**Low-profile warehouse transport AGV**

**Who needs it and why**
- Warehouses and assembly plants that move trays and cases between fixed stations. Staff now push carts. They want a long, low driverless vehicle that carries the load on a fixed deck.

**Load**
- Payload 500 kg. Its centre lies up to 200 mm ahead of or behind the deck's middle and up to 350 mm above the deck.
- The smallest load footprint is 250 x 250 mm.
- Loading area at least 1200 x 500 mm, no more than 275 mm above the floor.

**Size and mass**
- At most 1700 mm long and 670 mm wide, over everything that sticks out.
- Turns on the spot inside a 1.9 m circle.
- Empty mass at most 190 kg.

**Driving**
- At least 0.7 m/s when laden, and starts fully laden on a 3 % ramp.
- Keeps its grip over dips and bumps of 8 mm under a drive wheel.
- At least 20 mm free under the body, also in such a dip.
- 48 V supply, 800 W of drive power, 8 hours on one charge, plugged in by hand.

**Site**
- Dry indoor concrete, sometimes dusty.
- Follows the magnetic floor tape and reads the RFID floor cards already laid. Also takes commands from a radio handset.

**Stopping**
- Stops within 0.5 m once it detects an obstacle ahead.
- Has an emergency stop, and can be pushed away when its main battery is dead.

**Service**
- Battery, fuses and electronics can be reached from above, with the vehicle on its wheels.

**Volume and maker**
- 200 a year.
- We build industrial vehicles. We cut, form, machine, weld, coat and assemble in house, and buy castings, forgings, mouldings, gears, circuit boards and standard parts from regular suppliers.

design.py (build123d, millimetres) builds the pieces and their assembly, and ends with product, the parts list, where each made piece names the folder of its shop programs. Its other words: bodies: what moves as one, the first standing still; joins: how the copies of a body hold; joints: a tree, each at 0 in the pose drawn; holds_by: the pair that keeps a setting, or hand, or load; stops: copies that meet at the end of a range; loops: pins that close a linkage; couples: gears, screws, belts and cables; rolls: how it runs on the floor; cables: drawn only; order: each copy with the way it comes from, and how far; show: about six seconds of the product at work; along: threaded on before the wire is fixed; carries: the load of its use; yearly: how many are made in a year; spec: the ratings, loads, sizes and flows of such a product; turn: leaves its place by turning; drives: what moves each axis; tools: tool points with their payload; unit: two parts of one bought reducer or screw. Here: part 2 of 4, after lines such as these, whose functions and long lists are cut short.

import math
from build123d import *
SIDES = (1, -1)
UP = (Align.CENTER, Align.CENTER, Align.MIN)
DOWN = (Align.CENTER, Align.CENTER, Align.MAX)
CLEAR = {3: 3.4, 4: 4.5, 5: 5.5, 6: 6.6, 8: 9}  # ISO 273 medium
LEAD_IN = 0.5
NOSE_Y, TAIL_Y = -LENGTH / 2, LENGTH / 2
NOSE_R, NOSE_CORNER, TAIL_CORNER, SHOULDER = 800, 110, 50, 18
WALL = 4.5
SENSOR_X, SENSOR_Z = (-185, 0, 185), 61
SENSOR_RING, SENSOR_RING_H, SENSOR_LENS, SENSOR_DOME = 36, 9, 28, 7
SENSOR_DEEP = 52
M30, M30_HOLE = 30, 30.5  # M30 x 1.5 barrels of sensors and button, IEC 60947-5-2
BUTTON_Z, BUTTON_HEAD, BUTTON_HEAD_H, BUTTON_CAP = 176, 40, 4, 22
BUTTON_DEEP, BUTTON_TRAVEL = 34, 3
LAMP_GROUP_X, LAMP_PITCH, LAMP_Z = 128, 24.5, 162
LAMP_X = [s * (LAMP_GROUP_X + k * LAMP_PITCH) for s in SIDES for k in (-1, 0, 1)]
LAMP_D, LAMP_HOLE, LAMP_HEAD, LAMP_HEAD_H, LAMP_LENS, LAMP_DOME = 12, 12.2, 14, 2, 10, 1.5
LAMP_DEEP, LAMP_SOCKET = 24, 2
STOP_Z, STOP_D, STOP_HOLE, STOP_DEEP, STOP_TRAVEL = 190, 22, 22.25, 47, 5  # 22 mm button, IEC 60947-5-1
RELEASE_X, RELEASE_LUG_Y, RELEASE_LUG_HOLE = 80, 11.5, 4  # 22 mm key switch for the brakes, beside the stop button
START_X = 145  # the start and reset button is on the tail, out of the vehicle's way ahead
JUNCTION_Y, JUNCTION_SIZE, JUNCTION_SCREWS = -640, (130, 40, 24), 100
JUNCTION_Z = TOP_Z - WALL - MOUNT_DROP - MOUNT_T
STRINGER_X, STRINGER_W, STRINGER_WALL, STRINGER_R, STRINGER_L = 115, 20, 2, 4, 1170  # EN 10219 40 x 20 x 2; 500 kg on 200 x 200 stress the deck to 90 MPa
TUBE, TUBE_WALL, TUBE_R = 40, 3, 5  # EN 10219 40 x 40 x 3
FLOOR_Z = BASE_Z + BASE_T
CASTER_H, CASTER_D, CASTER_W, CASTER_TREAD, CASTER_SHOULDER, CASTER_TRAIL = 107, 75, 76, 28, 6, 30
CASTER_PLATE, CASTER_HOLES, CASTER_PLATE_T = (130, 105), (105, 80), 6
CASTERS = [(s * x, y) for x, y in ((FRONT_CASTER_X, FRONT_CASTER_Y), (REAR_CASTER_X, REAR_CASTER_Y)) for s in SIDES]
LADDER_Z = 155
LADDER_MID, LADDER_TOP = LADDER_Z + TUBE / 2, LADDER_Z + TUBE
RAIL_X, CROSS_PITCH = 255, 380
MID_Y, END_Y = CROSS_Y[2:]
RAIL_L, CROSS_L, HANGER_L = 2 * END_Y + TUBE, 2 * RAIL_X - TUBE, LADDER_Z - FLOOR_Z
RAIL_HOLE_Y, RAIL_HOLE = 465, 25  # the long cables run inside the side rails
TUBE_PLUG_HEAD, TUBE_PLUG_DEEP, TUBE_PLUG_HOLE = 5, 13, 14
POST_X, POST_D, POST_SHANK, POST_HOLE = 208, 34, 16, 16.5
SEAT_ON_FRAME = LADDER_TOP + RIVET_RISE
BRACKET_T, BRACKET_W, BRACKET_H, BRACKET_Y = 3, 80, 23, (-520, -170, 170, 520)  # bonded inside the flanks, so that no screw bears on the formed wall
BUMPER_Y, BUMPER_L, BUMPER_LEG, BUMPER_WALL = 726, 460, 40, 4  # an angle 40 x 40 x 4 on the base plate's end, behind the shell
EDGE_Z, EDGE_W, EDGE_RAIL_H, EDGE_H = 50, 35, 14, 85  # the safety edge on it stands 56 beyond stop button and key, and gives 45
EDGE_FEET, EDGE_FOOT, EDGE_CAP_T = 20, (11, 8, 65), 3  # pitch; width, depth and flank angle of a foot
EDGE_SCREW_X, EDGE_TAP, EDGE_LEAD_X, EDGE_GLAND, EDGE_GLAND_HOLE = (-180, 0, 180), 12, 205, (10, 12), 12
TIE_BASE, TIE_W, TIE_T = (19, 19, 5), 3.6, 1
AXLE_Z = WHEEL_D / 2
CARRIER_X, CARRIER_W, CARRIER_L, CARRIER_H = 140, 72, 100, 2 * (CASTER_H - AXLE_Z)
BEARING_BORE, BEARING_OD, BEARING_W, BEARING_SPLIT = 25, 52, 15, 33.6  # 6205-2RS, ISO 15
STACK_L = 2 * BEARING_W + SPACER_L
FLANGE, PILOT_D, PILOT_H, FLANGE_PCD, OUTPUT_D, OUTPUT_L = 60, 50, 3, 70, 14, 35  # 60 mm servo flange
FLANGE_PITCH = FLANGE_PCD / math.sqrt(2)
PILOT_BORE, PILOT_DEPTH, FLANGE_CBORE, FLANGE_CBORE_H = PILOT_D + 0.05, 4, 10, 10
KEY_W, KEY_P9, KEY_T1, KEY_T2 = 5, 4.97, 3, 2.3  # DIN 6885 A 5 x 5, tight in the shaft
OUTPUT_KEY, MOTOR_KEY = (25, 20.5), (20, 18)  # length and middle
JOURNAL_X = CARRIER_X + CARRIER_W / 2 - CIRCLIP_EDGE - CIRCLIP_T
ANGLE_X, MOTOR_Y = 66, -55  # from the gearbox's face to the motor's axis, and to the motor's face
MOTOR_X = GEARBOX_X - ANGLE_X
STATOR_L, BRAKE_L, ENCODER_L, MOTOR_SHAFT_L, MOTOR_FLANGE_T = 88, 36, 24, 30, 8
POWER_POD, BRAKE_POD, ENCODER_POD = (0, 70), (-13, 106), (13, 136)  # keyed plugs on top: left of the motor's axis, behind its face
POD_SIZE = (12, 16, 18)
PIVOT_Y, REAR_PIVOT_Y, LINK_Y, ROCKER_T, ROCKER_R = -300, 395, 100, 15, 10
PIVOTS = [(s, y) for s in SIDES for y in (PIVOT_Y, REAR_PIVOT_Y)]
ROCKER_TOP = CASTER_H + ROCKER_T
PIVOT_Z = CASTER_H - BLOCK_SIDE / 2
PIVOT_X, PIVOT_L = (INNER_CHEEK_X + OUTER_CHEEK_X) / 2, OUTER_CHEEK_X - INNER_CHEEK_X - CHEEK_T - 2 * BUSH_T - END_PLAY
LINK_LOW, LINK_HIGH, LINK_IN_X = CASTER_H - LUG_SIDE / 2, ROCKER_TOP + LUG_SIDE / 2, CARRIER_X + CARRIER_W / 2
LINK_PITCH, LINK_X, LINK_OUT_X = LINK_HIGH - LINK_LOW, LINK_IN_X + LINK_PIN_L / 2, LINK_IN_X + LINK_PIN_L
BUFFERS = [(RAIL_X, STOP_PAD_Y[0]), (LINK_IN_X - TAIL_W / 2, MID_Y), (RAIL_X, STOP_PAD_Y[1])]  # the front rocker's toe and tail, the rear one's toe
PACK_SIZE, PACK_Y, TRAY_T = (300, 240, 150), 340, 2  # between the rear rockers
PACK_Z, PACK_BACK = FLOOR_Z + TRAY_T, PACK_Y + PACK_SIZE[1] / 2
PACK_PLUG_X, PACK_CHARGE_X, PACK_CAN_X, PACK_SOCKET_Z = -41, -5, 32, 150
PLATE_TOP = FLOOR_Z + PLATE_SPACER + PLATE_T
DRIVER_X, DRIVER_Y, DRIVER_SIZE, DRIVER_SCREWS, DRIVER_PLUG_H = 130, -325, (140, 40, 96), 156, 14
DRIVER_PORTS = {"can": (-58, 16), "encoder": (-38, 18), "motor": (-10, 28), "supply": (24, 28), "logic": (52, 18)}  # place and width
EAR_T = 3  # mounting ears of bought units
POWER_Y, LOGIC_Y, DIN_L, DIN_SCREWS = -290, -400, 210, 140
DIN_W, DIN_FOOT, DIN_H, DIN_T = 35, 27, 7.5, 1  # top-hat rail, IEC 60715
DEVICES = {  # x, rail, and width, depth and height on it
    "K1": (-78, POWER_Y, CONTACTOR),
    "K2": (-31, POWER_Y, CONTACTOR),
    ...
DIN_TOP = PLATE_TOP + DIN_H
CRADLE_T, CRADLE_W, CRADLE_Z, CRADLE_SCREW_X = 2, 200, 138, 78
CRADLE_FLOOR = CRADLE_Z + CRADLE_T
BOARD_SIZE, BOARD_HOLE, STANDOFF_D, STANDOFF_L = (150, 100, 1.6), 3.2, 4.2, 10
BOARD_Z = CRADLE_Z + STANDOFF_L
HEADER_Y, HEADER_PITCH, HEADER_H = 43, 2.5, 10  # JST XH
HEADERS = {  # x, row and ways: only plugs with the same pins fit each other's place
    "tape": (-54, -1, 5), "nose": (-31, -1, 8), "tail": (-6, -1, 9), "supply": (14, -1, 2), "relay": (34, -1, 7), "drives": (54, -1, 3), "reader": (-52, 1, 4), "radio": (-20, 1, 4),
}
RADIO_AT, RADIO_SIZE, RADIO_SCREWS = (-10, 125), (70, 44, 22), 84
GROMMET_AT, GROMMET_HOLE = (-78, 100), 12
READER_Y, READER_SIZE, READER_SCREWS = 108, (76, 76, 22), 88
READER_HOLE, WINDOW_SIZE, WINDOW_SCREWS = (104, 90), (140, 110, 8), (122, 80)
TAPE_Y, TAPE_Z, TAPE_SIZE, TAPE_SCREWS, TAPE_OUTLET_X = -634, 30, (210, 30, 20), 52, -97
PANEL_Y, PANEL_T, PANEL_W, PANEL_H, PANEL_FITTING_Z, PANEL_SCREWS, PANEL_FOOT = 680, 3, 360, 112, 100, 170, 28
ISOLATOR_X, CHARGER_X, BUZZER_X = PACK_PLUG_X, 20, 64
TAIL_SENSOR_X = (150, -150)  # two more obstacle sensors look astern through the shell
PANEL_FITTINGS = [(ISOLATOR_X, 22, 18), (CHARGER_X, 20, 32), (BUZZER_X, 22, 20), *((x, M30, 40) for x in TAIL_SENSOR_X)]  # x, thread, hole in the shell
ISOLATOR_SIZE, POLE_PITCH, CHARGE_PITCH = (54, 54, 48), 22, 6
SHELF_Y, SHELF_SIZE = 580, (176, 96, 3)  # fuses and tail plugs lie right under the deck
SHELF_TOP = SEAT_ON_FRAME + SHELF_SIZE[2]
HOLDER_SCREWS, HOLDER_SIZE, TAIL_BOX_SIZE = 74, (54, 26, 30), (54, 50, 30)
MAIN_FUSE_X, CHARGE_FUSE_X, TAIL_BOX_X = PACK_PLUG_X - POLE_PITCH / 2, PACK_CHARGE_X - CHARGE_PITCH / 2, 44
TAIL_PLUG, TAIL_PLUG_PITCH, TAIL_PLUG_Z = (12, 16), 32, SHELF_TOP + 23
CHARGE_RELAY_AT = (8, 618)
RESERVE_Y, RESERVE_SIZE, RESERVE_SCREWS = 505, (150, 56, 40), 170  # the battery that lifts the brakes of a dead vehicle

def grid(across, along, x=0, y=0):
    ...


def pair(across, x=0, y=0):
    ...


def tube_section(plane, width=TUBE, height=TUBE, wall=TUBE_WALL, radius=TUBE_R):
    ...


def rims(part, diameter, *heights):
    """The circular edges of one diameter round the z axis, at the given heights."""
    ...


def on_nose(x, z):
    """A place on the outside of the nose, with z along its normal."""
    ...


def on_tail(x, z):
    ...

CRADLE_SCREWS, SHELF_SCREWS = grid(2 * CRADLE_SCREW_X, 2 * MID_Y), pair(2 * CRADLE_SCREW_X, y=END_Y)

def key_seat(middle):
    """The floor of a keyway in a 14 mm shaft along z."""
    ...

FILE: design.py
def make_cable_tie(d):
    # Drawn tight on its base; the cable runs along y.
    with BuildPart() as tie:
        Box(*TIE_BASE, align=UP)
        chamfer(tie.edges().group_by(Axis.Z)[-1], 2)
        with BuildSketch(Plane.XZ):
            with Locations((0, TIE_BASE[2] + d / 2)):
                Circle(d / 2 + TIE_T)
                Circle(d / 2 + 0.05, mode=Mode.SUBTRACT)
        extrude(amount=TIE_W / 2, both=True)
    return tie.part


def make_grommet(hole, bore, wall):
    with BuildPart() as grommet:
        with Locations((0, 0, 1), (0, 0, -wall - 1)):
            Cylinder(hole / 2 + 2, 2)
        fillet(grommet.edges().filter_by(GeomType.CIRCLE), 0.8)
        Cylinder(hole / 2, wall, align=DOWN)
        Hole(bore / 2)
    return grommet.part


def make_tube_plug():
    # The tube's cut end lies on z = 0.
    bore = TUBE - 2 * TUBE_WALL
    with BuildPart() as plug:
        with BuildSketch():
            RectangleRounded(TUBE, TUBE, TUBE_R)
        extrude(amount=TUBE_PLUG_HEAD)
        fillet(plug.edges().group_by(Axis.Z)[-1], 2)
        extrude(tube_section(Plane.XY, bore - 2, bore - 2, 1.5, 2), amount=-TUBE_PLUG_DEEP)
        for k in (1, 2, 3):  # ribs
            extrude(tube_section(Plane.XY.offset(-k * TUBE_PLUG_DEEP / 4), bore, bore, 1.5, TUBE_R - TUBE_WALL), amount=-1)
        Hole(TUBE_PLUG_HOLE / 2)
    return plug.part


# ================================================================ bought: casters
KING_PIN, RACE_D, RACE_Z, CROWN_Z, LEG_W, CASTER_AXLE = 20, 76, -14, -26, 18, 15
CASTER_AXLE_Z = CASTER_D / 2 - CASTER_H


def make_caster_plate():
    with BuildPart() as plate:
        with BuildSketch():
            RectangleRounded(*CASTER_PLATE, 10)
        extrude(amount=-CASTER_PLATE_T)
        Cylinder(RACE_D / 2 + 2, -RACE_Z, align=DOWN)
        chamfer(plate.edges().group_by(Axis.Z)[0], 3)
        Cylinder(KING_PIN / 2, 6 - RACE_Z, align=DOWN)
        with Locations((0, 0, RACE_Z - 6)):
            Cylinder(KING_PIN / 2 + 4, 3, align=DOWN)
        with GridLocations(*CASTER_HOLES, 2, 2):
            Hole(CLEAR[8] / 2)
    return plate.part


def make_caster_fork():
    with BuildPart() as fork:
        with Locations((0, 0, CROWN_Z)):
            Cylinder(RACE_D / 2, RACE_Z - CROWN_Z - 0.05, align=UP)
        with BuildSketch(Plane.YZ):
            Polygon((-26, CROWN_Z), (CASTER_TRAIL - 14, CASTER_AXLE_Z), (CASTER_TRAIL + 14, CASTER_AXLE_Z), (34, CROWN_Z), align=None)
            with Locations((CASTER_TRAIL, CASTER_AXLE_Z)):
                Circle(14)
                Circle(CASTER_AXLE / 2 + 0.03, mode=Mode.SUBTRACT)
        extrude(amount=LEG_W / 2, both=True)
        Cylinder(KING_PIN / 2 + 0.05, 6 - RACE_Z, align=DOWN, mode=Mode.SUBTRACT)
        with Locations((0, 0, RACE_Z - 5.9)):
            Cylinder(KING_PIN / 2 + 4.5, 4, align=DOWN, mode=Mode.SUBTRACT)
    return fork.part


def make_caster_wheel():
    with BuildPart() as wheel:
        with Locations(*[(0, 0, s * (CASTER_W - CASTER_TREAD) / 2) for s in SIDES]):
            Cylinder(CASTER_D / 2, CASTER_TREAD)
        fillet(wheel.edges().filter_by(GeomType.CIRCLE), CASTER_SHOULDER)
        with Locations(*[(0, 0, s * CASTER_W / 2) for s in SIDES]):
            Cylinder(0.33 * CASTER_D, 8, mode=Mode.SUBTRACT)
        Cylinder(CASTER_AXLE / 2, CASTER_W - 2)
        with Locations(*[(0, 0, s * (LEG_W / 2 + 1.1)) for s in SIDES]):
            Cylinder(12, 2)
    return wheel.part


# ================================================================ bought: gearbox and servo motor
GEARBOX_FLANGE_T, ADAPTER_T, PLANET_D, PLANET_Z = 10, 15, 46, -28
INPUT_HUB, INPUT_L, INPUT_Z = 28, 28, 6
ROTOR_D, ROTOR_L, ROTOR_TAIL = 32, 62, 10
MOTOR_L = STATOR_L + BRAKE_L + ENCODER_L


def gearbox_input_plane():
    return Plane((0, MOTOR_Y, -ANGLE_X), (1, 0, 0), (0, 1, 0))


def make_gearbox_case():
    # z runs outboard from the output flange; the motor comes from -y.
    with BuildPart() as case:
        with BuildSketch():
            RectangleRounded(FLANGE, FLANGE, 4)
        extrude(amount=-GEARBOX_FLANGE_T)
        Cylinder(PILOT_D / 2, PILOT_H, align=UP)
        Cylinder(FLANGE / 2 - 1, ANGLE_X, align=DOWN)
        with BuildSketch(Plane.XY.offset(FLANGE / 2 - ANGLE_X)):
            RectangleRounded(FLANGE, FLANGE, 8)
        extrude(amount=-FLANGE)
        with BuildSketch(gearbox_input_plane()):
            RectangleRounded(FLANGE, FLANGE, 4)
        extrude(amount=ADAPTER_T)
        with Locations(gearbox_input_plane()):
            Cylinder(FLANGE / 2 - 4, -MOTOR_Y, align=UP)
            Cylinder(PILOT_BORE / 2, PILOT_DEPTH, align=UP, mode=Mode.SUBTRACT)
            Cylinder(INPUT_HUB / 2 - 3, INPUT_Z, align=UP, mode=Mode.SUBTRACT)
            with Locations((0, 0, INPUT_Z - 0.1)):
                Cylinder(INPUT_HUB / 2 + 1, INPUT_L + 0.2, align=UP, mode=Mode.SUBTRACT)
            Cylinder(OUTPUT_D / 2 + 0.03, -MOTOR_Y, align=UP, mode=Mode.SUBTRACT)
            with GridLocations(FLANGE_PITCH, FLANGE_PITCH, 2, 2):
                Cylinder(5 / 2, ADAPTER_T, align=UP, mode=Mode.SUBTRACT)
        with GridLocations(FLANGE_PITCH, FLANGE_PITCH, 2, 2):
            Hole(5 / 2, GEARBOX_FLANGE_T)
        with Locations((0, 0, PILOT_H)):
            Hole(OUTPUT_D / 2 + 0.03, PILOT_H + ANGLE_X + OUTPUT_D)
        with Locations((0, 0, PLANET_Z - 0.1)):
            Cylinder(PLANET_D / 2 + 1, 14.2, align=UP, mode=Mode.SUBTRACT)
    return case.part


def make_gearbox_output():
    with BuildPart() as output:
        Cylinder(OUTPUT_D / 2, OUTPUT_L, align=UP)
        chamfer(output.edges().group_by(Axis.Z)[-1], LEAD_IN)
        Cylinder(OUTPUT_D / 2, ANGLE_X + OUTPUT_D - 1, align=DOWN)
        with Locations((0, 0, PLANET_Z)):  # the planet carrier
            Cylinder(PLANET_D / 2, 14, align=UP)
        with BuildSketch(key_seat(OUTPUT_KEY[1])):
            SlotOverall(OUTPUT_KEY[0], KEY_P9)
        extrude(amount=KEY_W, mode=Mode.SUBTRACT)
    return output.part


def make_gearbox_input():
    # z runs from the motor's face into the gearbox: keyed hub and bevel pinion shaft.
    with BuildPart() as hub:
        with Locations((0, 0, INPUT_Z)):
            Cylinder(INPUT_HUB / 2, INPUT_L, align=UP)
            Cylinder(OUTPUT_D / 2, -MOTOR_Y - OUTPUT_D / 2 - INPUT_Z - 1, align=UP)
        Cylinder(OUTPUT_D / 2, MOTOR_SHAFT_L + 1, align=UP, mode=Mode.SUBTRACT)
        Box(OUTPUT_D / 2 + KEY_T2, KEY_W, MOTOR_SHAFT_L + 1, align=(Align.MIN, Align.CENTER, Align.MIN), mode=Mode.SUBTRACT)
    return hub.part


def motor_section(z):
    """The housing's section, its corners relieved for the flange screws."""
    with BuildSketch(Plane.XY.offset(z)) as section:
        RectangleRounded(FLANGE, FLANGE, 4)
        with GridLocations(FLANGE, FLANGE, 2, 2):
            RectangleRounded(22, 22, 5, mode=Mode.SUBTRACT)
    return section.sketch


def motor_pod(across, behind):
    """The middle of a plug on the motor's top."""
    return Pos(across, -(FLANGE + POD_SIZE[1]) / 2, -behind)


def make_motor_stator():
    # z runs out along the shaft from the flange's face, y downward.
    with BuildPart() as stator:
        with BuildSketch():
            RectangleRounded(FLANGE, FLANGE, 4)
        extrude(amount=-MOTOR_FLANGE_T)
        extrude(motor_section(0), amount=-STATOR_L)
        Cylinder(PILOT_D / 2, PILOT_H, align=UP)
        with Locations(motor_pod(*POWER_POD)):
            Box(*POD_SIZE)
        with GridLocations(FLANGE_PITCH, FLANGE_PITCH, 2, 2):
            Hole(CLEAR[5] / 2, MOTOR_FLANGE_T)
        with Locations((0, 0, -STATOR_L / 2)):
            Cylinder(ROTOR_D / 2 + 0.5, ROTOR_L + 0.2, mode=Mode.SUBTRACT)
        Hole(OUTPUT_D / 2 + 0.03)
    return stator.part


def make_motor_rotor():
    with BuildPart() as rotor:
        Cylinder(OUTPUT_D / 2, MOTOR_SHAFT_L, align=UP)
        chamfer(rotor.edges().group_by(Axis.Z)[-1], LEAD_IN)
        Cylinder(OUTPUT_D / 2, STATOR_L - 1, align=DOWN)
        Cylinder(ROTOR_TAIL / 2, MOTOR_L - 10, align=DOWN)
        with Locations((0, 0, -STATOR_L / 2)):
            Cylinder(ROTOR_D / 2, ROTOR_L)
        with BuildSketch(key_seat(MOTOR_KEY[1])):
            SlotOverall(MOTOR_KEY[0], KEY_P9)
        extrude(amount=KEY_W, mode=Mode.SUBTRACT)
    return rotor.part


def make_motor_brake():
    with BuildPart() as brake:
        extrude(motor_section(-STATOR_L), amount=-BRAKE_L)
        with Locations(motor_pod(*BRAKE_POD)):
            Box(*POD_SIZE)
        Hole(ROTOR_TAIL / 2 + 0.1)
    return brake.part


def make_motor_encoder():
    with BuildPart() as encoder:
        extrude(motor_section(ENCODER_L - MOTOR_L), amount=-ENCODER_L)
        with Locations(motor_pod(*ENCODER_POD)):
            Box(*POD_SIZE)
        with Locations((0, 0, 8 - MOTOR_L)):
            Cylinder(ROTOR_TAIL / 2 + 0.1, ENCODER_L, align=UP, mode=Mode.SUBTRACT)
    return encoder.part


# ================================================================ bought: fittings of the shell
def make_sensor_housing():
    with BuildPart() as housing:
        Cylinder(SENSOR_RING / 2, SENSOR_RING_H, align=UP)
        fillet(housing.edges().group_by(Axis.Z)[-1], 2.5)
        Cylinder(M30 / 2, SENSOR_DEEP, align=DOWN)
        chamfer(housing.edges().group_by(Axis.Z)[0], 1)
        Cylinder(SENSOR_LENS / 2, SENSOR_RING_H, align=UP, mode=Mode.SUBTRACT)
    return housing.part


def make_sensor_lens():
    crown, edge = (0, SENSOR_RING_H + SENSOR_DOME), (SENSOR_LENS / 2, SENSOR_RING_H)
    with BuildPart() as glass:
        with BuildSketch(Plane.XZ):
            with BuildLine():
                Polyline(crown, (0, 0), (SENSOR_LENS / 2, 0), edge)
                TangentArc(crown, edge, tangent=(1, 0))
            make_face()
        revolve(axis=Axis.Z)
    return glass.part


def make_button_bezel():
    with BuildPart() as bezel:
        Cylinder(BUTTON_HEAD / 2, BUTTON_HEAD_H, align=UP)
        fillet(bezel.edges().group_by(Axis.Z)[-1], BUTTON_HEAD_H - 0.5)
        Cylinder(M30 / 2, BUTTON_DEEP, align=DOWN)
        with Locations((0, 0, -BUTTON_TRAVEL)):
            Cylinder(BUTTON_CAP / 2 + 0.1, 4 * BUTTON_HEAD_H, align=UP, mode=Mode.SUBTRACT)
        chamfer(rims(bezel, BUTTON_CAP + 0.2, BUTTON_HEAD_H), 1.5)
    return bezel.part


def make_button_cap():
    with BuildPart() as cap:
        Cylinder(BUTTON_CAP / 2, BUTTON_HEAD_H, align=UP)
        with BuildSketch(Plane.XY.offset(BUTTON_HEAD_H)):  # the ring in its face
            Circle(7)
            Circle(5.5, mode=Mode.SUBTRACT)
        extrude(amount=-0.6, mode=Mode.SUBTRACT)
        fillet(rims(cap, BUTTON_CAP, BUTTON_HEAD_H), LEAD_IN)
    return cap.part


def make_lamp_bezel():
    with BuildPart() as bezel:
        Cylinder(LAMP_HEAD / 2, LAMP_HEAD_H, align=UP)
        chamfer(bezel.edges().group_by(Axis.Z)[-1], 0.7)
        Cylinder(LAMP_D / 2, LAMP_DEEP, align=DOWN)
        with Locations((0, 0, LAMP_HEAD_H)):
            Hole(LAMP_LENS / 2, LAMP_HEAD_H + LAMP_SOCKET)
    return bezel.part


def make_lamp_lens():
    with BuildPart() as glass:
        with Locations((0, 0, -LAMP_SOCKET)):
            Cylinder(LAMP_LENS / 2, LAMP_SOCKET + LAMP_HEAD_H + LAMP_DOME, align=UP)
        fillet(glass.edges().group_by(Axis.Z)[-1], 1.4)
    return glass.part


STOP_COLLAR, STOP_COLLAR_H, STOP_HEAD, STOP_HEAD_H, STOP_RISE, STOP_BARREL_L, STOP_STEM = 29.5, 11, 40, 19, 39, 13, 18
STOP_NUT, STOP_NUT_H, STOP_PANEL = 29, 6, 2


def make_stop_body():
    with BuildPart() as body:
        Cylinder(STOP_COLLAR / 2, STOP_COLLAR_H, align=UP)
        fillet(body.edges().group_by(Axis.Z)[-1], 1.2)
        Cylinder(STOP_D / 2, STOP_BARREL_L, align=DOWN)
        with Locations((0, 0, STOP_COLLAR_H)):
            Hole(STOP_STEM / 2 + 0.15, STOP_TRAVEL + 1)
    return body.part

def make_stop_head():
    with BuildPart() as head:
        with Locations((0, 0, STOP_RISE)):
            Cylinder(STOP_HEAD / 2, STOP_HEAD_H, align=DOWN)
        fillet(head.edges().group_by(Axis.Z)[-1], STOP_HEAD_H / 2)
        fillet(head.edges().group_by(Axis.Z)[0], 1.5)
        with Locations((0, 0, STOP_COLLAR_H - 1)):
            Cylinder(STOP_STEM / 2, STOP_HEAD_H, align=UP)
    return head.part


def make_stop_nut():
    with BuildPart() as nut:
        with BuildSketch(Plane.XY.offset(-STOP_PANEL)):
            Circle(STOP_NUT / 2)
            Circle(STOP_D / 2, mode=Mode.SUBTRACT)
            with PolarLocations(STOP_NUT / 2, 12):
                Circle(1.45, mode=Mode.SUBTRACT)
        extrude(amount=-STOP_NUT_H)
    return nut.part


def make_stop_contacts():
    # The block stays on the button, and opens the loop if it ever comes off; so does its lead when it is unplugged.
    with BuildPart() as contacts:
        with Locations((0, 0, -STOP_BARREL_L)):
            Box(STOP_COLLAR, STOP_COLLAR, 6, align=DOWN)
            Box(20, 38, STOP_DEEP - STOP_BARREL_L, align=DOWN)
        with Locations(*[(x, y, -STOP_DEEP) for x, y in grid(10, 28)]):
            Cylinder(3, 6, mode=Mode.SUBTRACT)
    return contacts.part


KEY_BEZEL, KEY_RIM, KEY_FACE, KEY_TALL, KEY_BARREL_L, KEY_BLOCK_DEEP, KEY_NUT_H = 30, 9, 19, 42, 16, 45, 5


def make_release_head():
    with BuildPart() as head:
        Cylinder(KEY_BEZEL / 2, KEY_RIM, align=UP)
        chamfer(head.edges().group_by(Axis.Z)[-1], 1.5)
        Cylinder(STOP_D / 2, KEY_BARREL_L, align=DOWN)
        with Locations((0, RELEASE_LUG_Y, 0)):  # the lug against turning
            Box(3, 2.4, 1.6, align=DOWN)
        with Locations((0, 0, 2)):
            Cylinder(KEY_FACE / 2 + 0.15, KEY_RIM, align=UP, mode=Mode.SUBTRACT)
    return head.part


def make_release_nut():
    with BuildPart() as nut:
        with BuildSketch():
            Circle(STOP_NUT / 2)
            Circle(STOP_D / 2, mode=Mode.SUBTRACT)
            with PolarLocations(STOP_NUT / 2, 12):
                Circle(1.2, mode=Mode.SUBTRACT)
        extrude(amount=KEY_NUT_H)
    return nut.part


def make_release_lock():
    with BuildPart() as lock:
        with Locations((0, 0, 2)):
            Cylinder(KEY_FACE / 2, KEY_RIM - 0.5, align=UP)
        chamfer(lock.edges().group_by(Axis.Z)[-1], 0.6)
        with BuildSketch(Plane.YZ):  # the key
            with Locations((0, KEY_RIM)):
                Rectangle(8, KEY_TALL / 2, align=(Align.CENTER, Align.MIN))
            with Locations((0, KEY_TALL - 10)):
                RectangleRounded(24, 20, 7)
            with Locations((0, KEY_TALL - 5)):
                Circle(2.5, mode=Mode.SUBTRACT)
        extrude(amount=1, both=True)
    return lock.part


def make_release_contacts():
    with BuildPart() as contacts:
        with Locations((0, 0, -KEY_BARREL_L)):
            Box(KEY_BEZEL, 34, 6, align=DOWN)
            with GridLocations(20, 0, 2, 1):
                Box(10, 40, KEY_BLOCK_DEEP - KEY_BARREL_L, align=DOWN)
        with Locations(*[(x, y, -KEY_BLOCK_DEEP) for x, y in grid(20, 30)]):
            Cylinder(3, 6, mode=Mode.SUBTRACT)
    return contacts.part


JUNCTION_PORTS = {"lamp": 42, "sensor": 22, "lanes": (-12, 0, 12)}
NOSE_PLUG, NOSE_PLUG_X = (16, 28), HEADERS["nose"][0]  # the right one leads to the controller, the left one to the safety relay


def make_junction_box():
    with BuildPart() as box:
        Box(*JUNCTION_SIZE, align=DOWN)
        fillet(box.edges().filter_by(Axis.Z), 4)
        with Locations(*pair(JUNCTION_SCREWS)):
            Hole(4 / 2, 10)
    return box.part


def make_round_plug(d, length):
    with BuildPart() as plug:
        Cylinder(d / 2, length / 2, align=UP)
        Cylinder(d / 2 - 2, length, align=UP)
        chamfer(plug.edges().group_by(Axis.Z)[-1], 1)
    return plug.part


# ================================================================ bought: electrics
PACK_PLUG_SIZE, PACK_SOCKET_D, PACK_SOCKET_L = (38, 36, 18), 16, 20
FITTING_DEEP, FITTING_NECK, FITTING_NUT = 24, 12, (27, 4)
KEY_STEM, KEY_LUG, KEY_DEEP = 12, 16, 24  # the isolator's key


def make_battery_pack():
    with BuildPart() as pack:
        Box(*PACK_SIZE, align=UP)
        fillet(pack.edges(), 5)
        with Locations(*[(s * PACK_SIZE[0] / 4, 0, PACK_SIZE[2]) for s in SIDES]):  # sunk grips
            with Locations((0, 60), (0, -60)):
                Box(100, 24, 30, mode=Mode.SUBTRACT)
    return pack.part


def make_battery_plug():
    with BuildPart() as plug:
        Box(*PACK_PLUG_SIZE, align=(Align.CENTER, Align.MIN, Align.CENTER))
        chamfer(plug.edges().filter_by(Axis.Y).group_by(Axis.Z)[-1], 3)
    return plug.part


def eared_box(size, screws, d, ear_w):
    """A housing with a mounting ear at each end."""
    with BuildPart() as box:
        Box(*size, align=UP)
        fillet(box.edges().filter_by(Axis.Z), 3)
        with BuildSketch():
            SlotCenterToCenter(screws, ear_w)
        extrude(amount=EAR_T)
        with Locations(*pair(screws)):
            Hole(CLEAR[d] / 2)
    return box.part


def make_servo_driver():
    length, depth, height = DRIVER_SIZE
    with BuildPart() as driver:
        add(eared_box(DRIVER_SIZE, DRIVER_SCREWS, 4, 14))
        with Locations((0, -depth / 2, height / 2)):  # cooling fins
            with GridLocations(10, 0, 12, 1):
                Box(6, 16, height - 16, mode=Mode.SUBTRACT)
        for x, width in DRIVER_PORTS.values():  # keyed plugs
            with Locations((x, 0, height)):
                Box(width, 14, DRIVER_PLUG_H, align=UP)
    return driver.part


def make_mounting_rail():
    with BuildPart() as rail:
        with BuildSketch(Plane.YZ):
            Rectangle(DIN_FOOT, DIN_H, align=(Align.CENTER, Align.MIN))
            with Locations((0, DIN_H)):
                Rectangle(DIN_W, DIN_T, align=(Align.CENTER, Align.MAX))
            with Locations((0, DIN_T)):
                Rectangle(DIN_FOOT - 2 * DIN_T, DIN_H, align=(Align.CENTER, Align.MIN), mode=Mode.SUBTRACT)
        extrude(amount=DIN_L / 2, both=True)
        with Locations(*pair(DIN_SCREWS)):
            Hole(CLEAR[4] / 2)
    return rail.part


def make_rail_device(name, ridge=0):
    """A housing that snaps on the top-hat rail; its terminals face up, either side of the ridge."""
    width, depth, height = size = DEVICES[name][2]
    edge = DIN_W / 2 + 0.1
    with BuildPart() as device:
        Box(*size, align=UP)
        fillet(device.edges().filter_by(Axis.X).group_by(Axis.Z)[-1], 2)
        if ridge:
            Box(width, depth / 3, height + ridge, align=UP)
        with BuildSketch(Plane.YZ):
            Polygon((edge, 0), (edge, -DIN_T), (edge - 0.7, -DIN_T), (edge + 0.5, -4), (edge + 1.5, -4), (edge + 1.5, 0), align=None)
            mirror(about=Plane.YZ)
        extrude(amount=width / 2 - 2, both=True)
    return device.part


def make_board_plug(name):
    ways = HEADERS[name][2]
    with BuildPart() as plug:
        Box((ways + 1) * HEADER_PITCH, 5.8, HEADER_H, align=UP)
        with Locations((0, -2.9, HEADER_H)):  # the key
            Box((ways - 1) * HEADER_PITCH, 1.6, 6, mode=Mode.SUBTRACT)
    return plug.part


def make_radio():
    with BuildPart() as radio:
        add(eared_box(RADIO_SIZE, RADIO_SCREWS, 4, 12))
        with Locations(Location((RADIO_SIZE[0] / 2, 14, 14), (0, 90, 0))):  # stub aerial
            Cylinder(4, 60, align=UP)
    return radio.part


def make_reader():
    return eared_box(READER_SIZE, READER_SCREWS, 4, 12)


def make_fuse_holder():
    return eared_box(HOLDER_SIZE, HOLDER_SCREWS, 4, 14)


def make_tail_junction():
    return eared_box(TAIL_BOX_SIZE, HOLDER_SCREWS, 4, 14)


def make_charge_relay():
    return eared_box(HOLDER_SIZE, HOLDER_SCREWS, 5, 16)


def make_release_battery():
    return eared_box(RESERVE_SIZE, RESERVE_SCREWS, 5, 16)


def make_tape_sensor():
    with BuildPart() as sensor:
        Box(*TAPE_SIZE, align=DOWN)
        fillet(sensor.edges().filter_by(Axis.X), 2)
        with Locations(*pair(TAPE_SCREWS)):
            Hole(4 / 2, 10)
    return sensor.part


def edge_feet():
    """The safety edge's two dovetail feet, between the end caps of its rail."""
    with BuildPart() as feet:
        with BuildSketch(Plane.YZ):
            with Locations(*pair(EDGE_FEET, y=EDGE_RAIL_H)):
                Trapezoid(*EDGE_FOOT, align=(Align.CENTER, Align.MAX))
        extrude(amount=BUMPER_L / 2 - EDGE_CAP_T, both=True)
    return feet.part


def make_edge_rail():
    # z points aft from the bumper bar; the lead leaves forward by a gland.
    with BuildPart() as rail:
        Box(BUMPER_L, EDGE_W, EDGE_RAIL_H, align=UP)
        add(edge_feet(), mode=Mode.SUBTRACT)
        with Locations((EDGE_LEAD_X, 0)):
            Cylinder(EDGE_GLAND[0] / 2, EDGE_GLAND[1], align=DOWN)
        with Locations(*[(x, 0) for x in EDGE_SCREW_X]):
            Cylinder(5 / 2, EDGE_TAP, align=UP, mode=Mode.SUBTRACT)
    return rail.part


def make_safety_edge():
    with BuildPart() as edge:
        with Locations((0, 0, EDGE_RAIL_H)):
            Box(BUMPER_L, EDGE_W, EDGE_H - EDGE_RAIL_H, align=UP)
        fillet(edge.edges().filter_by(Axis.X).group_by(Axis.Z)[-1], 0.45 * EDGE_W)
        add(edge_feet())
    return edge.part


def make_isolator_case():
    # z points aft from the panel's outer face.
    with BuildPart() as case:
        with Locations((0, 0, -PANEL_T)):
            Box(*ISOLATOR_SIZE, align=DOWN)
            fillet(case.edges().filter_by(Axis.Z), 6)
            Cylinder(PANEL_FITTINGS[0][1] / 2, FITTING_NECK + PANEL_T, align=UP)
        with Locations((0, 0, FITTING_NECK)):
            Hole(KEY_STEM / 2 + 0.05, KEY_DEEP)
            Box(KEY_LUG + 0.5, 4.5, KEY_DEEP, align=DOWN, rotation=(0, 0, 90), mode=Mode.SUBTRACT)  # the lugs pass only when it is off
        with Locations((0, 0, FITTING_NECK - KEY_DEEP)):
            Cylinder(KEY_LUG / 2 + 0.5, 4.1, align=UP, mode=Mode.SUBTRACT)
    return case.part


def make_isolator_key():
    reach = TAIL_Y - PANEL_Y + 2
    with BuildPart() as key:
        with Locations((0, 0, FITTING_NECK - KEY_DEEP)):
            Cylinder(KEY_STEM / 2, reach + KEY_DEEP + 4 - FITTING_NECK, align=UP)
            Box(KEY_LUG, 4, 4, align=UP)
        with BuildSketch(Plane.XY.offset(reach)):
            SlotOverall(46, 14)
        extrude(amount=14)
        fillet(key.edges().group_by(Axis.Z)[-1], 3)
    return key.part


def make_panel_fitting(thread, head, height, mouth):
    """A charge socket or buzzer in a threaded barrel."""
    with BuildPart() as fitting:
        Cylinder(head / 2, height, align=UP)
        chamfer(fitting.edges().group_by(Axis.Z)[-1], 1)
        Cylinder(thread / 2, FITTING_DEEP, align=DOWN)
        with Locations((0, 0, height)):
            Hole(mouth / 2, 0.7 * height)
    return fitting.part


# ================================================================ places
FLIP = Rot(180, 0, 0)
TURN = {1: Rot(0, 0, 0), -1: Rot(0, 0, 180)}


def at(spots, z, turn=Location()):
    return [Pos(x, y, z) * turn for x, y in spots]


def on_axle(side, x):
    """A place on a drive axle, with z outboard."""
    return Pos(side * x, 0, AXLE_Z) * Rot(0, side * 90, 0)


def on_motor(side):
    return Plane((side * MOTOR_X, MOTOR_Y, AXLE_Z), (1, 0, 0), (0, 1, 0)).location


def on_panel(x):
    return aft(x, PANEL_Y, PANEL_FITTING_Z)


def on_pivot(side, x, y, z=PIVOT_Z):
    """A place on a pin of the rockers, with z outboard."""
    return Pos(side * x, y, z) * Rot(0, side * 90, 0)


def aft(x, y, z):
    """A place with z toward the tail."""
    return Pos(x, y, z) * Rot(-90, 0, 0)


def on_din(name):
    return Pos(*DEVICES[name][:2], DIN_TOP)


def on_board(name):
    x, row, _ = HEADERS[name]
    return Pos(x, row * HEADER_Y, BOARD_TOP)


def behind(place, depth):
    """The seat of a nut behind a wall."""
    return place * Pos(0, 0, -depth) * FLIP


CASTER_PLACES = at(CASTERS, CASTER_H)
ROCKER_PLACES = [Pos(0, 0, CASTER_H + ROCKER_T / 2) * Rot(0, turn, 0) for turn in (0, 180)]
CARRIER_PLACES = [TURN[s] * Pos(CARRIER_X, 0, AXLE_Z) for s in SIDES]
BUSH_PLACES = [on_pivot(s, PIVOT_X, y) * end * Pos(0, 0, PIVOT_L / 2) for s, y in PIVOTS for end in (Location(), FLIP)]
LUG_PLACES = [p for s in SIDES for p in (on_pivot(s, LINK_IN_X, LINK_Y, LINK_LOW), on_pivot(s, LINK_OUT_X, LINK_Y, LINK_HIGH) * FLIP)]
LINK_PLACES = [on_pivot(s, LINK_X, LINK_Y, LINK_LOW + LINK_PITCH / 2) for s in SIDES]
BUFFER_PLACES = at([(s * x, y) for s in SIDES for x, y in BUFFERS], ROCKER_TOP, FLIP)
BRACKET_PLACES = [TURN[s] * Pos(RAIL_X, y, SEAT_ON_FRAME) for s in SIDES for y in BRACKET_Y]
TUBE_ENDS = [aft(s * RAIL_X, RAIL_L / 2, LADDER_MID) for s in SIDES]
BEARING_PLACES = [on_axle(s, JOURNAL_X - depth) for s in SIDES for depth in (STACK_L, BEARING_W)]
SENSOR_PLACES = [on_nose(x, SENSOR_Z) for x in SENSOR_X]
TAIL_SENSOR_PLACES = [on_panel(x) for x in TAIL_SENSOR_X]
LAMP_PLACES = [on_nose(x, LAMP_Z) for x in LAMP_X]
BUTTON_PLACE, START_PLACE, STOP_PLACE, RELEASE_PLACE = on_nose(0, BUTTON_Z), on_tail(START_X, STOP_Z), on_tail(0, STOP_Z), on_tail(RELEASE_X, STOP_Z)
EDGE_PLACE = aft(0, BUMPER_Y, EDGE_Z)
M30_NUT, LAMP_NUT = (36, 5), (15, 2.5)  # across flats and height
M30_SEAT, LAMP_SEAT = (WALL + (flats / 2) ** 2 / (2 * NOSE_R) for flats, _ in (M30_NUT, LAMP_NUT))  # a nut bears on its edges in the bowed nose
BOARD_TOP = BOARD_Z + BOARD_SIZE[2]
LENGTHWISE = Rot(0, 0, -90)
POWER_D, TRUNK_D, SIGNAL_D, NOSE_D = 12, 10, 4, 6  # cables
FLANGE_TOP, TAPE_RUN_Z = SEAT_ON_FRAME + CRADLE_T, 90
TRAY_TIES = [(HEADERS[name][0], -MID_Y) for name in ("tape", "tail", "supply", "relay", "drives")]
TAIL_TIE_X, EDGE_RUN_Y = 100, 663  # the tail sensors' leads are tied to the last cross member, the safety edge's to the panel's foot
TIE_PLACES = [*at(TRAY_TIES, FLANGE_TOP), Pos(TAIL_TIE_X + TIE_BASE[0], EDGE_RUN_Y, FLOOR_Z + PANEL_T) * LENGTHWISE, *(aft(s * TAIL_TIE_X, END_Y + TUBE / 2, LADDER_MID) * LENGTHWISE for s in SIDES),
              Pos(TAPE_OUTLET_X + SIGNAL_D / 2 + TIE_BASE[2], -END_Y, TAPE_RUN_Z) * Rot(0, -90, 0)]
RIVET_SEATS = BRACKET_PLACES + at(CRADLE_SCREWS + SHELF_SCREWS, SEAT_ON_FRAME)
NOSE_PLUG_Y, NOSE_PLUG_Z = JUNCTION_Y + JUNCTION_SIZE[1] / 2, JUNCTION_Z - JUNCTION_SIZE[2] / 2
HOLDER_FRONT, HOLDER_BACK = SHELF_Y - HOLDER_SIZE[0] / 2, SHELF_Y + HOLDER_SIZE[0] / 2
TAIL_PLUG_X = [TAIL_BOX_X + s * TAIL_PLUG_PITCH / 2 for s in (-1, 1)]


# ================================================================ harness
OVERHEAD = FLANGE_TOP + TIE_BASE[2] + SIGNAL_D / 2  # cables cross the frame at this height, under the deck
BLACK, GREY, RED, ORANGE, GREEN, YELLOW = (f"{colour} plastic" for colour in ("black", "grey", "red", "orange", "green", "yellow"))


def cable(d, finish, *corners, moves=None):
    """A cable through corners, bent at four diameters or as wide as its legs allow. With moves, its first leg rides on that body and its first bend hangs free."""
    points = [Vector(p) for p in corners]
    ways = [(b - a).normalized() for a, b in zip(points, points[1:])]
    legs = [(b - a).length for a, b in zip(points, points[1:])]
    turns = [0, *(math.tan(math.radians(a.get_angle(b)) / 2) for a, b in zip(ways, ways[1:])), 0]
    through = [(points[0], ways[0])]
    for k in range(1, len(points) - 1):
        radius = min(4 * d, (legs[k - 1] - 1) / (turns[k - 1] + turns[k]), (legs[k] - 1) / (turns[k] + turns[k + 1]))
        through += [(points[k] - ways[k - 1] * radius * turns[k], ways[k - 1]), (points[k] + ways[k] * radius * turns[k], ways[k])]
    through.append((points[-1], ways[-1]))
    through = [["frame", list(p), list(way)] for p, way in through]
    if moves:
        through = [[moves, *through[0][1:]], [moves, *through[1][1:]], *through[3:]]
    return {"d": d, "finish": finish, "through": through}


def arch(d, finish, start, end, height, *via):
    """A link between two terminals that face up."""
    return cable(d, finish, start, (*start[:2], height), *((x, y, height) for x, y in via), (*end[:2], height), end)


def terminal(name, row, shift=0):
    """A terminal of a device on the rails; row is -1 in front and 1 behind."""
    x, y, (_, depth, height) = DEVICES[name]
    return (x + shift, y + row * (depth / 2 - 11), DIN_TOP + height)


def relay_port(column, k):
    x, y, (_, _, height) = DEVICES["relay"]
    return (x + 11 * column, y + 13 * k, DIN_TOP + height)


def driver_port(side, name, shift=0):
    return (side * DRIVER_X, DRIVER_Y - DRIVER_PORTS[name][0] + shift, PLATE_TOP + DRIVER_SIZE[2] + DRIVER_PLUG_H)


def header(name):
    return tuple((on_board(name) * Pos(0, 0, HEADER_H)).position)


def overhead(port):
    return (*port[:2], OVERHEAD)


def motor_cables(side, body):
    """Phases, encoder and brake: along the motor's top, then up in a free bend."""
    found = []
    for d, finish, (across, back), port, top in ((7, ORANGE, POWER_POD, driver_port(side, "motor"), MOTOR_RUN), (5, GREEN, ENCODER_POD, driver_port(side, "encoder"), ENCODER_RUN),
                                                 (4, GREY, BRAKE_POD, terminal("terminals", 1, 24 * side), BRAKE_RUN)):
        x, y, z = (on_motor(side) * motor_pod(across, back + POD_SIZE[2] / 2)).position
        found.append(cable(d, finish, (x, y, z), (x, RISER_Y, z), (x, RISER_Y, top), (*port[:2], top), port, moves=body))
    return found


def tail_lead(place, terminal_at, deep, plug_x):
    """From the contacts of a switch on the shell's tail to its plug."""
    start, end = (place * Pos(*terminal_at, -deep)).position, Vector(plug_x, HOLDER_BACK + TAIL_PLUG[1], TAIL_PLUG_Z)
    return cable(SIGNAL_D, YELLOW, start, start - (0, 12, 0), end + (0, 12, 0), end)


def panel_lead(finish, x):
    """From the back of a fitting in the tail panel up to the tail's junction box."""
    return cable(SIGNAL_D, finish, (x, FITTING_BACK, PANEL_FITTING_Z), (x, TAIL_DROP_Y, PANEL_FITTING_Z), (x, TAIL_DROP_Y, SHELF_RUN), (x, HOLDER_BACK, SHELF_RUN))


def tail_sensor_lead(x, port_x):
    """From the back of a tail sensor along the last cross member, and up to the tail's junction box."""
    back, tied = PANEL_Y - SENSOR_DEEP, END_Y + TUBE / 2 + TIE_BASE[2] + SIGNAL_D / 2
    return cable(SIGNAL_D, BLACK, (x, back, PANEL_FITTING_Z), (x, back - 16, PANEL_FITTING_Z), (x, tied, LADDER_MID), (port_x, tied, LADDER_MID),
                 (port_x, TAIL_DROP_Y, LADDER_MID), (port_x, TAIL_DROP_Y, SHELF_RUN), (port_x, HOLDER_BACK, SHELF_RUN))


def start_lead():
    """From the start button to the key switch, whose lead and plug it shares."""
    start, end = (START_PLACE * Pos(0, 0, -BUTTON_DEEP)).position, (RELEASE_PLACE * Pos(-10, 15, -KEY_BLOCK_DEEP)).position
    return cable(SIGNAL_D, YELLOW, start, (start.X, end.Y - 16, start.Z), end - (0, 16, 0), end)


def nose_cable(d, place, deep, port_x, lane, run_z=None):
    """From the back of a fitting to its port under the junction box."""
    start, way, y = (place * Pos(0, 0, -deep)).position, -Plane(place).z_dir, JUNCTION_Y + JUNCTION_PORTS["lanes"][lane]
    corner = start + way * ((y - start.Y) / way.Y)
    rise = [(corner.X, y, run_z), (port_x, y, run_z)] if run_z else [(port_x, y, corner.Z)] if port_x else []
    return cable(d, BLACK, start, corner, *rise, (port_x, y, JUNCTION_Z - JUNCTION_SIZE[2]))


def in_rail(side, d):
    """In at the tail end of a side rail, along its floor, and out by its grommet."""
    x, wide, floor = side * RAIL_X, side * (RAIL_X + TUBE / 2 - TUBE_WALL - d / 2 - 1), LADDER_Z + TUBE_WALL + d / 2 + 1
    return [(x, ISOLATOR_Y, LADDER_MID), (x, END_Y - 10, LADDER_MID), (x, END_Y - 90, floor), (wide, 140 - RAIL_HOLE_Y, floor), (wide, 3.4 * d - RAIL_HOLE_Y, LADDER_MID), (wide, -RAIL_HOLE_Y, LADDER_MID)]


RISER_Y, AISLE_Y, TAIL_DROP_Y, POWER_RISE_X = -234, -535, 638, -102  # where cables rise: ahead of the motors, behind the front cross member, behind the shelf, beside the isolator
LOW_RUN, LINK_RUN, SIGNAL_RUN, MOTOR_RUN, SUPPLY_RUN, ENCODER_RUN, BRAKE_RUN = 144, 160, 172, 180, 186, 190, 197  # heights over the power plate
SHELF_RUN, FUSE_Z, RETURN_Z = SHELF_TOP + 9, SHELF_TOP + 17, 95
PLUG_Y, SOCKET_Y, FITTING_BACK = PACK_BACK + PACK_PLUG_SIZE[1], PACK_BACK + PACK_SOCKET_L, PANEL_Y - FITTING_DEEP
ISOLATOR_Y, ISOLATOR_TOP = PANEL_Y - PANEL_T - ISOLATOR_SIZE[2] / 2, PANEL_FITTING_Z + ISOLATOR_SIZE[1] / 2
MINUS_X, RETURN_X, CHARGE_RELAY_Y, CHARGE_RELAY_TOP = MAIN_FUSE_X + POLE_PITCH, CHARGE_FUSE_X + CHARGE_PITCH, CHARGE_RELAY_AT[1], FLOOR_Z + HOLDER_SIZE[2]
MAINS, TRUNK = terminal("K1", -1, -12), terminal("terminals", -1, -8)
EDGE_RUN_Z = FLOOR_Z + PANEL_T + TIE_BASE[2] + SIGNAL_D / 2
NOSE_RUN_Z, NOSE_END_Y = FLANGE_TOP + TIE_BASE[2] + NOSE_D / 2, NOSE_PLUG_Y + NOSE_PLUG[1]


def from_pack(d, finish, x, y, z, *corners):
    """From a plug of the pack up to the fuse shelf."""
    return cable(d, finish, (x, y, PACK_SOCKET_Z), (x, HOLDER_FRONT - 35, PACK_SOCKET_Z), (x, HOLDER_FRONT - 35, z), *corners)


# Rails:
#   48 V, 40 Ah pack (40 A fuse, isolator, 6 mm2 to the contactors, 4 mm2 beyond): two servo drivers of 10 A, 20 A peak each.
#     K1 closes first and fills the drivers through 2 x 22 ohm across K2 (1.2 A at most); K2 follows 0.5 s later. The chopper burns what a full pack refuses.
#   Charging at 10 A from the tail socket, through the charge relay, a 15 A fuse and the pack's own protection.
#     The charger's pilot pair feeds the relay's coil, so the socket is dead without it; any plug in the socket opens its interlock contact.
#   24 V, 2.5 A from the converter (4 A fuse at 48 V, ahead of the contactors): controller with sensors and lamps 0.5 A, safety relay 0.2 A, two coils 0.4 A, two brakes 0.6 A, release battery 0.1 A.
#   24 V, 2 Ah release battery, behind its own fuse and blocking diode: both brakes for three hours, with the pack flat, tripped or isolated.
#   5 V and 3.3 V on the controller board.
# Each driver's logic cable from the safety relay has five cores: torque enable, ahead, astern, ready and their return.
# Each motor hangs on its driver by the orange cable, each encoder by the green one; each brake hangs on the terminal block by its own grey cable.
# The brakes are fed through two diodes in that block: by the safety relay while the vehicle may move, or by the release battery through the key switch.
# The controller calls for a direction at the safety relay (ahead, astern, or both to turn on the spot). The relay frees that direction alone, by two inputs of each driver,
#   and watches the sensors that look that way; a driver ramps down by itself when its direction is taken away. The relay has two channels:
#   Protective stop, self-resetting: the stop output of a watched obstacle sensor (0.6 m ahead, 0.3 m astern). The drivers ramp down at 1 m/s2, in 0.8 s and 0.39 m at most;
#     after 1 s, at rest, the relay takes their torque enable and lets the brakes close. The contactors stay in. When the way has been clear for 2 s, the buzzer sounds and the trip goes on.
#   Emergency stop, latched: the stop button's two contacts, the safety edge, the key switch's break contact, the socket's interlock (yellow trunk), the nose button (yellow nose cable),
#     the controller's watchdog pulse, or any of their leads unplugged. The relay takes its ready signal from the controller and from each driver's quick-stop input,
#     and the drivers ramp down at 1 m/s2; after 1 s the relay drops contactors, torque enable and the brakes' feed.
#     So the brakes close on a moving vehicle only if the supply or a driver fails.
# The nose button only stops, however often it is pressed. The tail's start button alone clears a latched stop, which starts nothing; a further press, or the radio, begins a trip.
# The tape is followed ahead only. Astern (by handset, or up to 1 m out of a station by the encoders) the drivers hold the wheels to 0.2 m/s, from which the safety edge stops
#   the vehicle in 28 mm. Turning on the spot, the tail's corners are held to 0.3 m/s. The buzzer sounds during both.
# The controller speaks CAN to the drivers and the pack, RS-485 to the reader and the radio; it reads the tape sensor (2 to 8 V and gate), each obstacle sensor's warning output,
# both buttons, the relay's two channels and the socket's interlock, and switches the two lamp groups and the buzzer. No cable crosses over the pack.
harness = [
    # pack, fuse, isolator
    from_pack(7, RED, MAIN_FUSE_X, PLUG_Y, FUSE_Z, (MAIN_FUSE_X, HOLDER_FRONT, FUSE_Z)),
    cable(7, RED, (MAIN_FUSE_X, HOLDER_BACK, FUSE_Z), (MAIN_FUSE_X, ISOLATOR_Y, FUSE_Z), (MAIN_FUSE_X, ISOLATOR_Y, ISOLATOR_TOP)),
    from_pack(7, BLACK, MINUS_X, PLUG_Y, FUSE_Z, (MINUS_X, ISOLATOR_Y, FUSE_Z), (MINUS_X, ISOLATOR_Y, ISOLATOR_TOP)),
    # charge socket, its relay and fuse
    cable(6, ORANGE, (CHARGER_X - 4, FITTING_BACK, PANEL_FITTING_Z), (CHARGER_X - 4, CHARGE_RELAY_Y, PANEL_FITTING_Z), (CHARGER_X - 4, CHARGE_RELAY_Y, CHARGE_RELAY_TOP)),
    cable(4, RED, (CHARGE_FUSE_X, CHARGE_RELAY_Y, CHARGE_RELAY_TOP), (CHARGE_FUSE_X, CHARGE_RELAY_Y, PANEL_FITTING_Z), (CHARGE_FUSE_X, TAIL_DROP_Y, LOW_RUN), (CHARGE_FUSE_X, TAIL_DROP_Y, FUSE_Z), (CHARGE_FUSE_X, HOLDER_BACK, FUSE_Z)),
    from_pack(4, RED, CHARGE_FUSE_X, SOCKET_Y, FUSE_Z, (CHARGE_FUSE_X, HOLDER_FRONT, FUSE_Z)),
    cable(4, BLACK, (RETURN_X, CHARGE_RELAY_Y, CHARGE_RELAY_TOP), (RETURN_X, CHARGE_RELAY_Y, RETURN_Z), (RETURN_X, RESERVE_Y, RETURN_Z), (RETURN_X, RESERVE_Y, PACK_SOCKET_Z), (RETURN_X, SOCKET_Y, PACK_SOCKET_Z)),
    # 48 V inside the right rail, through both contactors to the drivers
    cable(POWER_D, ORANGE, (ISOLATOR_X - ISOLATOR_SIZE[0] / 2, ISOLATOR_Y, PANEL_FITTING_Z), (POWER_RISE_X, ISOLATOR_Y, PANEL_FITTING_Z), (POWER_RISE_X + PANEL_FITTING_Z - LADDER_MID, ISOLATOR_Y, LADDER_MID), *in_rail(-1, POWER_D),
          (MAINS[0], -RAIL_HOLE_Y, LADDER_MID), (*MAINS[:2], LADDER_MID), MAINS),
    arch(8, ORANGE, terminal("K1", 1, -12), terminal("K2", 1, -7), LINK_RUN),
    arch(8, ORANGE, terminal("K2", -1, -1), terminal("block", -1, -16), LINK_RUN),
    *[arch(4, ORANGE, terminal("K2", row, 10), terminal("precharge", row), LOW_RUN) for row in SIDES],
    arch(6, ORANGE, terminal("block", 1, 14), terminal("chopper", 1, 10), LOW_RUN),
    arch(8, ORANGE, terminal("block", -1), driver_port(-1, "supply"), SUPPLY_RUN, (0, driver_port(-1, "supply")[1])),
    arch(8, ORANGE, terminal("block", -1, 16), driver_port(1, "supply"), SUPPLY_RUN),
    # the converter's feed, and 24 V
    arch(4, RED, terminal("K1", -1, 2), terminal("fuse", -1), LOW_RUN),
    arch(4, RED, terminal("fuse", 1), terminal("converter", 1, -10), 128),
    arch(4, BLACK, terminal("K1", -1, 10), terminal("converter", 1, 8), LOW_RUN),
    arch(4, RED, terminal("converter", -1, 14), terminal("terminals", -1, -24), 128),
    arch(4, RED, terminal("terminals", 1, 2), header("supply"), OVERHEAD),
    # stop circuit: the tail's junction box, its trunk inside the left rail, the relay
    tail_lead(STOP_PLACE, (-5, 14), STOP_DEEP, TAIL_PLUG_X[0]),
    tail_lead(RELEASE_PLACE, (10, 15), KEY_BLOCK_DEEP, TAIL_PLUG_X[1]),
    start_lead(),
    panel_lead(YELLOW, CHARGER_X + 5),
    cable(SIGNAL_D, YELLOW, (EDGE_LEAD_X, BUMPER_Y - EDGE_GLAND[1], EDGE_Z), (EDGE_LEAD_X, EDGE_RUN_Y, EDGE_Z), (PANEL_W / 2 - 20, EDGE_RUN_Y, EDGE_RUN_Z), (TAIL_BOX_X, EDGE_RUN_Y, EDGE_RUN_Z),
          (TAIL_BOX_X, EDGE_RUN_Y, TAIL_PLUG_Z), (TAIL_BOX_X, HOLDER_BACK, TAIL_PLUG_Z)),

    *[tail_sensor_lead(x, TAIL_BOX_X + math.copysign(9, x)) for x in TAIL_SENSOR_X],
    cable(4, RED, (TAIL_PLUG_X[1], RESERVE_Y, FLOOR_Z + RESERVE_SIZE[2]), (TAIL_PLUG_X[1], RESERVE_Y, FUSE_Z), (TAIL_PLUG_X[1], HOLDER_FRONT, FUSE_Z)),
    cable(TRUNK_D, YELLOW, (TAIL_BOX_X + TAIL_BOX_SIZE[1] / 2, HOLDER_BACK - 11, FUSE_Z), (STRINGER_X + 10, HOLDER_BACK - 11, FUSE_Z), (POST_X - 25, ISOLATOR_Y, LADDER_MID), *in_rail(1, TRUNK_D),
          (TRUNK[0] + 46, -RAIL_HOLE_Y, LADDER_MID), (*TRUNK[:2], LADDER_MID), TRUNK),
    arch(6, YELLOW, terminal("terminals", -1, 12), relay_port(-1, -1), MOTOR_RUN),
    cable(NOSE_D, YELLOW, (-NOSE_PLUG_X, NOSE_END_Y, NOSE_PLUG_Z), (-NOSE_PLUG_X, AISLE_Y, NOSE_PLUG_Z), (*relay_port(-1, -3)[:2], NOSE_PLUG_Z), relay_port(-1, -3)),
    arch(4, GREY, relay_port(-1, 2), terminal("K1", -1, 18), SIGNAL_RUN),
    arch(4, GREY, relay_port(-1, 3), terminal("K2", -1, -13), SIGNAL_RUN),
    arch(4, GREY, relay_port(1, 1), driver_port(1, "logic"), SIGNAL_RUN),
    arch(4, GREY, relay_port(-1, 0), driver_port(-1, "logic"), SUPPLY_RUN, (0, LOGIC_Y)),
    arch(4, GREY, relay_port(1, 3), header("relay"), OVERHEAD, (header("relay")[0], POWER_Y)),
    # drives
    *motor_cables(1, "left rocker"),
    *motor_cables(-1, "right rocker"),
    cable(4, GREY, header("drives"), overhead(header("drives")), (header("drives")[0], RISER_Y + 18, OVERHEAD), (STRINGER_X - 20, RISER_Y + 8, SIGNAL_RUN), (DRIVER_X, RISER_Y + 2, SIGNAL_RUN),
          (*driver_port(1, "can", 4)[:2], SIGNAL_RUN), driver_port(1, "can", 4)),
    arch(4, GREY, driver_port(1, "can", -4), driver_port(-1, "can", -4), SIGNAL_RUN),
    # sensors, radio; the pack's bus and the buzzer go by the trunk
    cable(4, GREY, header("tape"), overhead(header("tape")), (header("tape")[0], -440, OVERHEAD), (TAPE_OUTLET_X, AISLE_Y + 25, OVERHEAD), (TAPE_OUTLET_X, AISLE_Y, OVERHEAD), (TAPE_OUTLET_X, AISLE_Y, TAPE_RUN_Z),
          (TAPE_OUTLET_X, TAPE_Y, TAPE_RUN_Z), (TAPE_OUTLET_X, TAPE_Y, TAPE_Z + TAPE_SIZE[2])),
    cable(4, GREY, header("reader"), (*header("reader")[:2], SUPPLY_RUN), (*GROMMET_AT, SUPPLY_RUN), (*GROMMET_AT, 100), (-24, READER_Y, 100), (-24, READER_Y, FLOOR_Z + WINDOW_SIZE[2] + READER_SIZE[2])),
    arch(4, GREY, header("radio"), (header("radio")[0], RADIO_AT[1], CRADLE_FLOOR + RADIO_SIZE[2]), SUPPLY_RUN),
    arch(4, GREY, terminal("terminals", 1, -12), header("tail"), OVERHEAD, (header("tail")[0], POWER_Y)),
    from_pack(4, GREY, PACK_CAN_X, SOCKET_Y, FUSE_Z, (PACK_CAN_X, HOLDER_FRONT, FUSE_Z)),
    panel_lead(GREY, BUZZER_X),
    # nose
    cable(NOSE_D, GREY, header("nose"), (*header("nose")[:2], NOSE_RUN_Z), (NOSE_PLUG_X, -RAIL_HOLE_Y, NOSE_RUN_Z), (NOSE_PLUG_X, AISLE_Y, NOSE_PLUG_Z), (NOSE_PLUG_X, NOSE_END_Y, NOSE_PLUG_Z)),
    *[nose_cable(3, place, LAMP_DEEP, math.copysign(JUNCTION_PORTS["lamp"], x), k % 3) for k, (x, place) in enumerate(zip(LAMP_X, LAMP_PLACES))],
    *[nose_cable(4, place, SENSOR_DEEP, x and math.copysign(JUNCTION_PORTS["sensor"], x), 2, x and 125) for x, place in zip(SENSOR_X, SENSOR_PLACES)],
    nose_cable(4, BUTTON_PLACE, BUTTON_DEEP, 0, 0),
]


# ================================================================ lists of the product
def copies(name, count, unit=0):
    """The names of count copies, for the first or a later unit of several."""
    return [f"{name}-{unit * count + k + 1}" for k in range(count)]


def made(name, material, finish, **more):
    return {name: {"folder": name.lower().replace(" ", "_"), "material": material, "finish": finish, **more}}


def bought(name, sold_as, material, finish, grams, *threads, **more):
    return {name: {"bought": sold_as, "material": material, "finish": finish, "grams": grams, **({"threads": list(threads)} if threads else {}), **more}}


def standard(sold_as, *names):
    return {name: {"bought": sold_as} for name in names}


def thread(male, d, pitch, start, end, x=0, y=0):
    return {"male": male, "d": d, "pitch": pitch, "from": [x, y, start], "to": [x, y, end]}


def put(names, way=(0, 0, 1), travel=300):
    return {"put": [names] if isinstance(names, str) else names, "from": list(way), "travel": travel}


def hinge(name, on, moves, place, axis):
    return {"name": name, "type": "hinge", "on": on, "moves": moves, "at": list(place), "axis": list(axis)}


ABOVE, BELOW, AHEAD, ASTERN = (0, 0, 1), (0, 0, -1), (0, -1, 0), (0, 1, 0)
STEEL, ALUMINIUM, COATED, ZINC = "mild steel S235", "aluminium 5052-H32", "dark grey paint", "zinc steel"
CASTER = "AGV twin-wheel swivel castor 75 x 76 polyurethane, offset 30, plate 130 x 105, 300 kg"
GEARBOX = "right-angle planetary gearbox 60, 30:1, 44 N m, 70 N m peak"
MOTOR = "brushless servo motor 60, 48 V 400 W 3000 rpm, with 1.3 N m spring brake and 2500-line encoder"
SENSOR = "infrared obstacle sensor M30, 24 V, 3 m, with warning and stop outputs, on while the way is clear"
BUTTON = "stainless panel push button 30 mm, 40 mm head, momentary, 1 NO + 1 NC, 24 V"
LAMP = "panel indicator lamp 12 mm, LED, 24 V DC, green"
STOP = "emergency stop button 22 mm, 40 mm head, twist release, 2 NC, with mounting monitor contact"
RELEASE = "maintained key switch 22 mm, off and on, 1 NO + 1 NC, 24 V 10 A, for panels to 6 mm"
ISOLATOR = "battery isolator switch, 2-pole 60 V 100 A, with removable key"
PACK = "LiFePO4 battery pack 48 V 40 Ah with BMS protection, thermistors and keyed plugs"
JUNCTION = "sensor junction box, 10 ports, with two coded 8-pole plugs"
TAIL_JUNCTION = "signal junction box, 10 ports, with two coded 8-pole plugs"
BUFFER = "rubber buffer 30 x 20, one stud M8 x 13"
EDGE = "pressure-sensitive safety edge 35 x 85 x 460, 4-wire, 45 mm overtravel, ISO 13856-2, on its rail"
TIE = "self-adhesive tie base 19 x 19 with its tie, nylon"
SOCKET, BUZZER = "keyed charge socket M20, 2-pole 60 V 15 A, with pilot pair and interlock contact", "panel buzzer 22 mm, 24 V"
DRIVES = [(0, 1, "left"), (1, -1, "right")]
CORNERS = ["front left", "front right", "rear left", "rear right"]
RAIL_DEVICES = {"Mounting rail-1": ["Contactor-1", "Contactor-2", "Precharge resistor-1", "Distribution block-1", "Brake chopper-1"],
                "Mounting rail-2": ["Logic fuse-1", "Converter-1", "Terminal block-1", "Safety relay-1"]}
CONNECTORS = ["Tape connector-1", "Nose connector-1", "Tail connector-1", "Supply connector-1", "Relay connector-1", "Drives connector-1", *copies("Board connector", 2)]
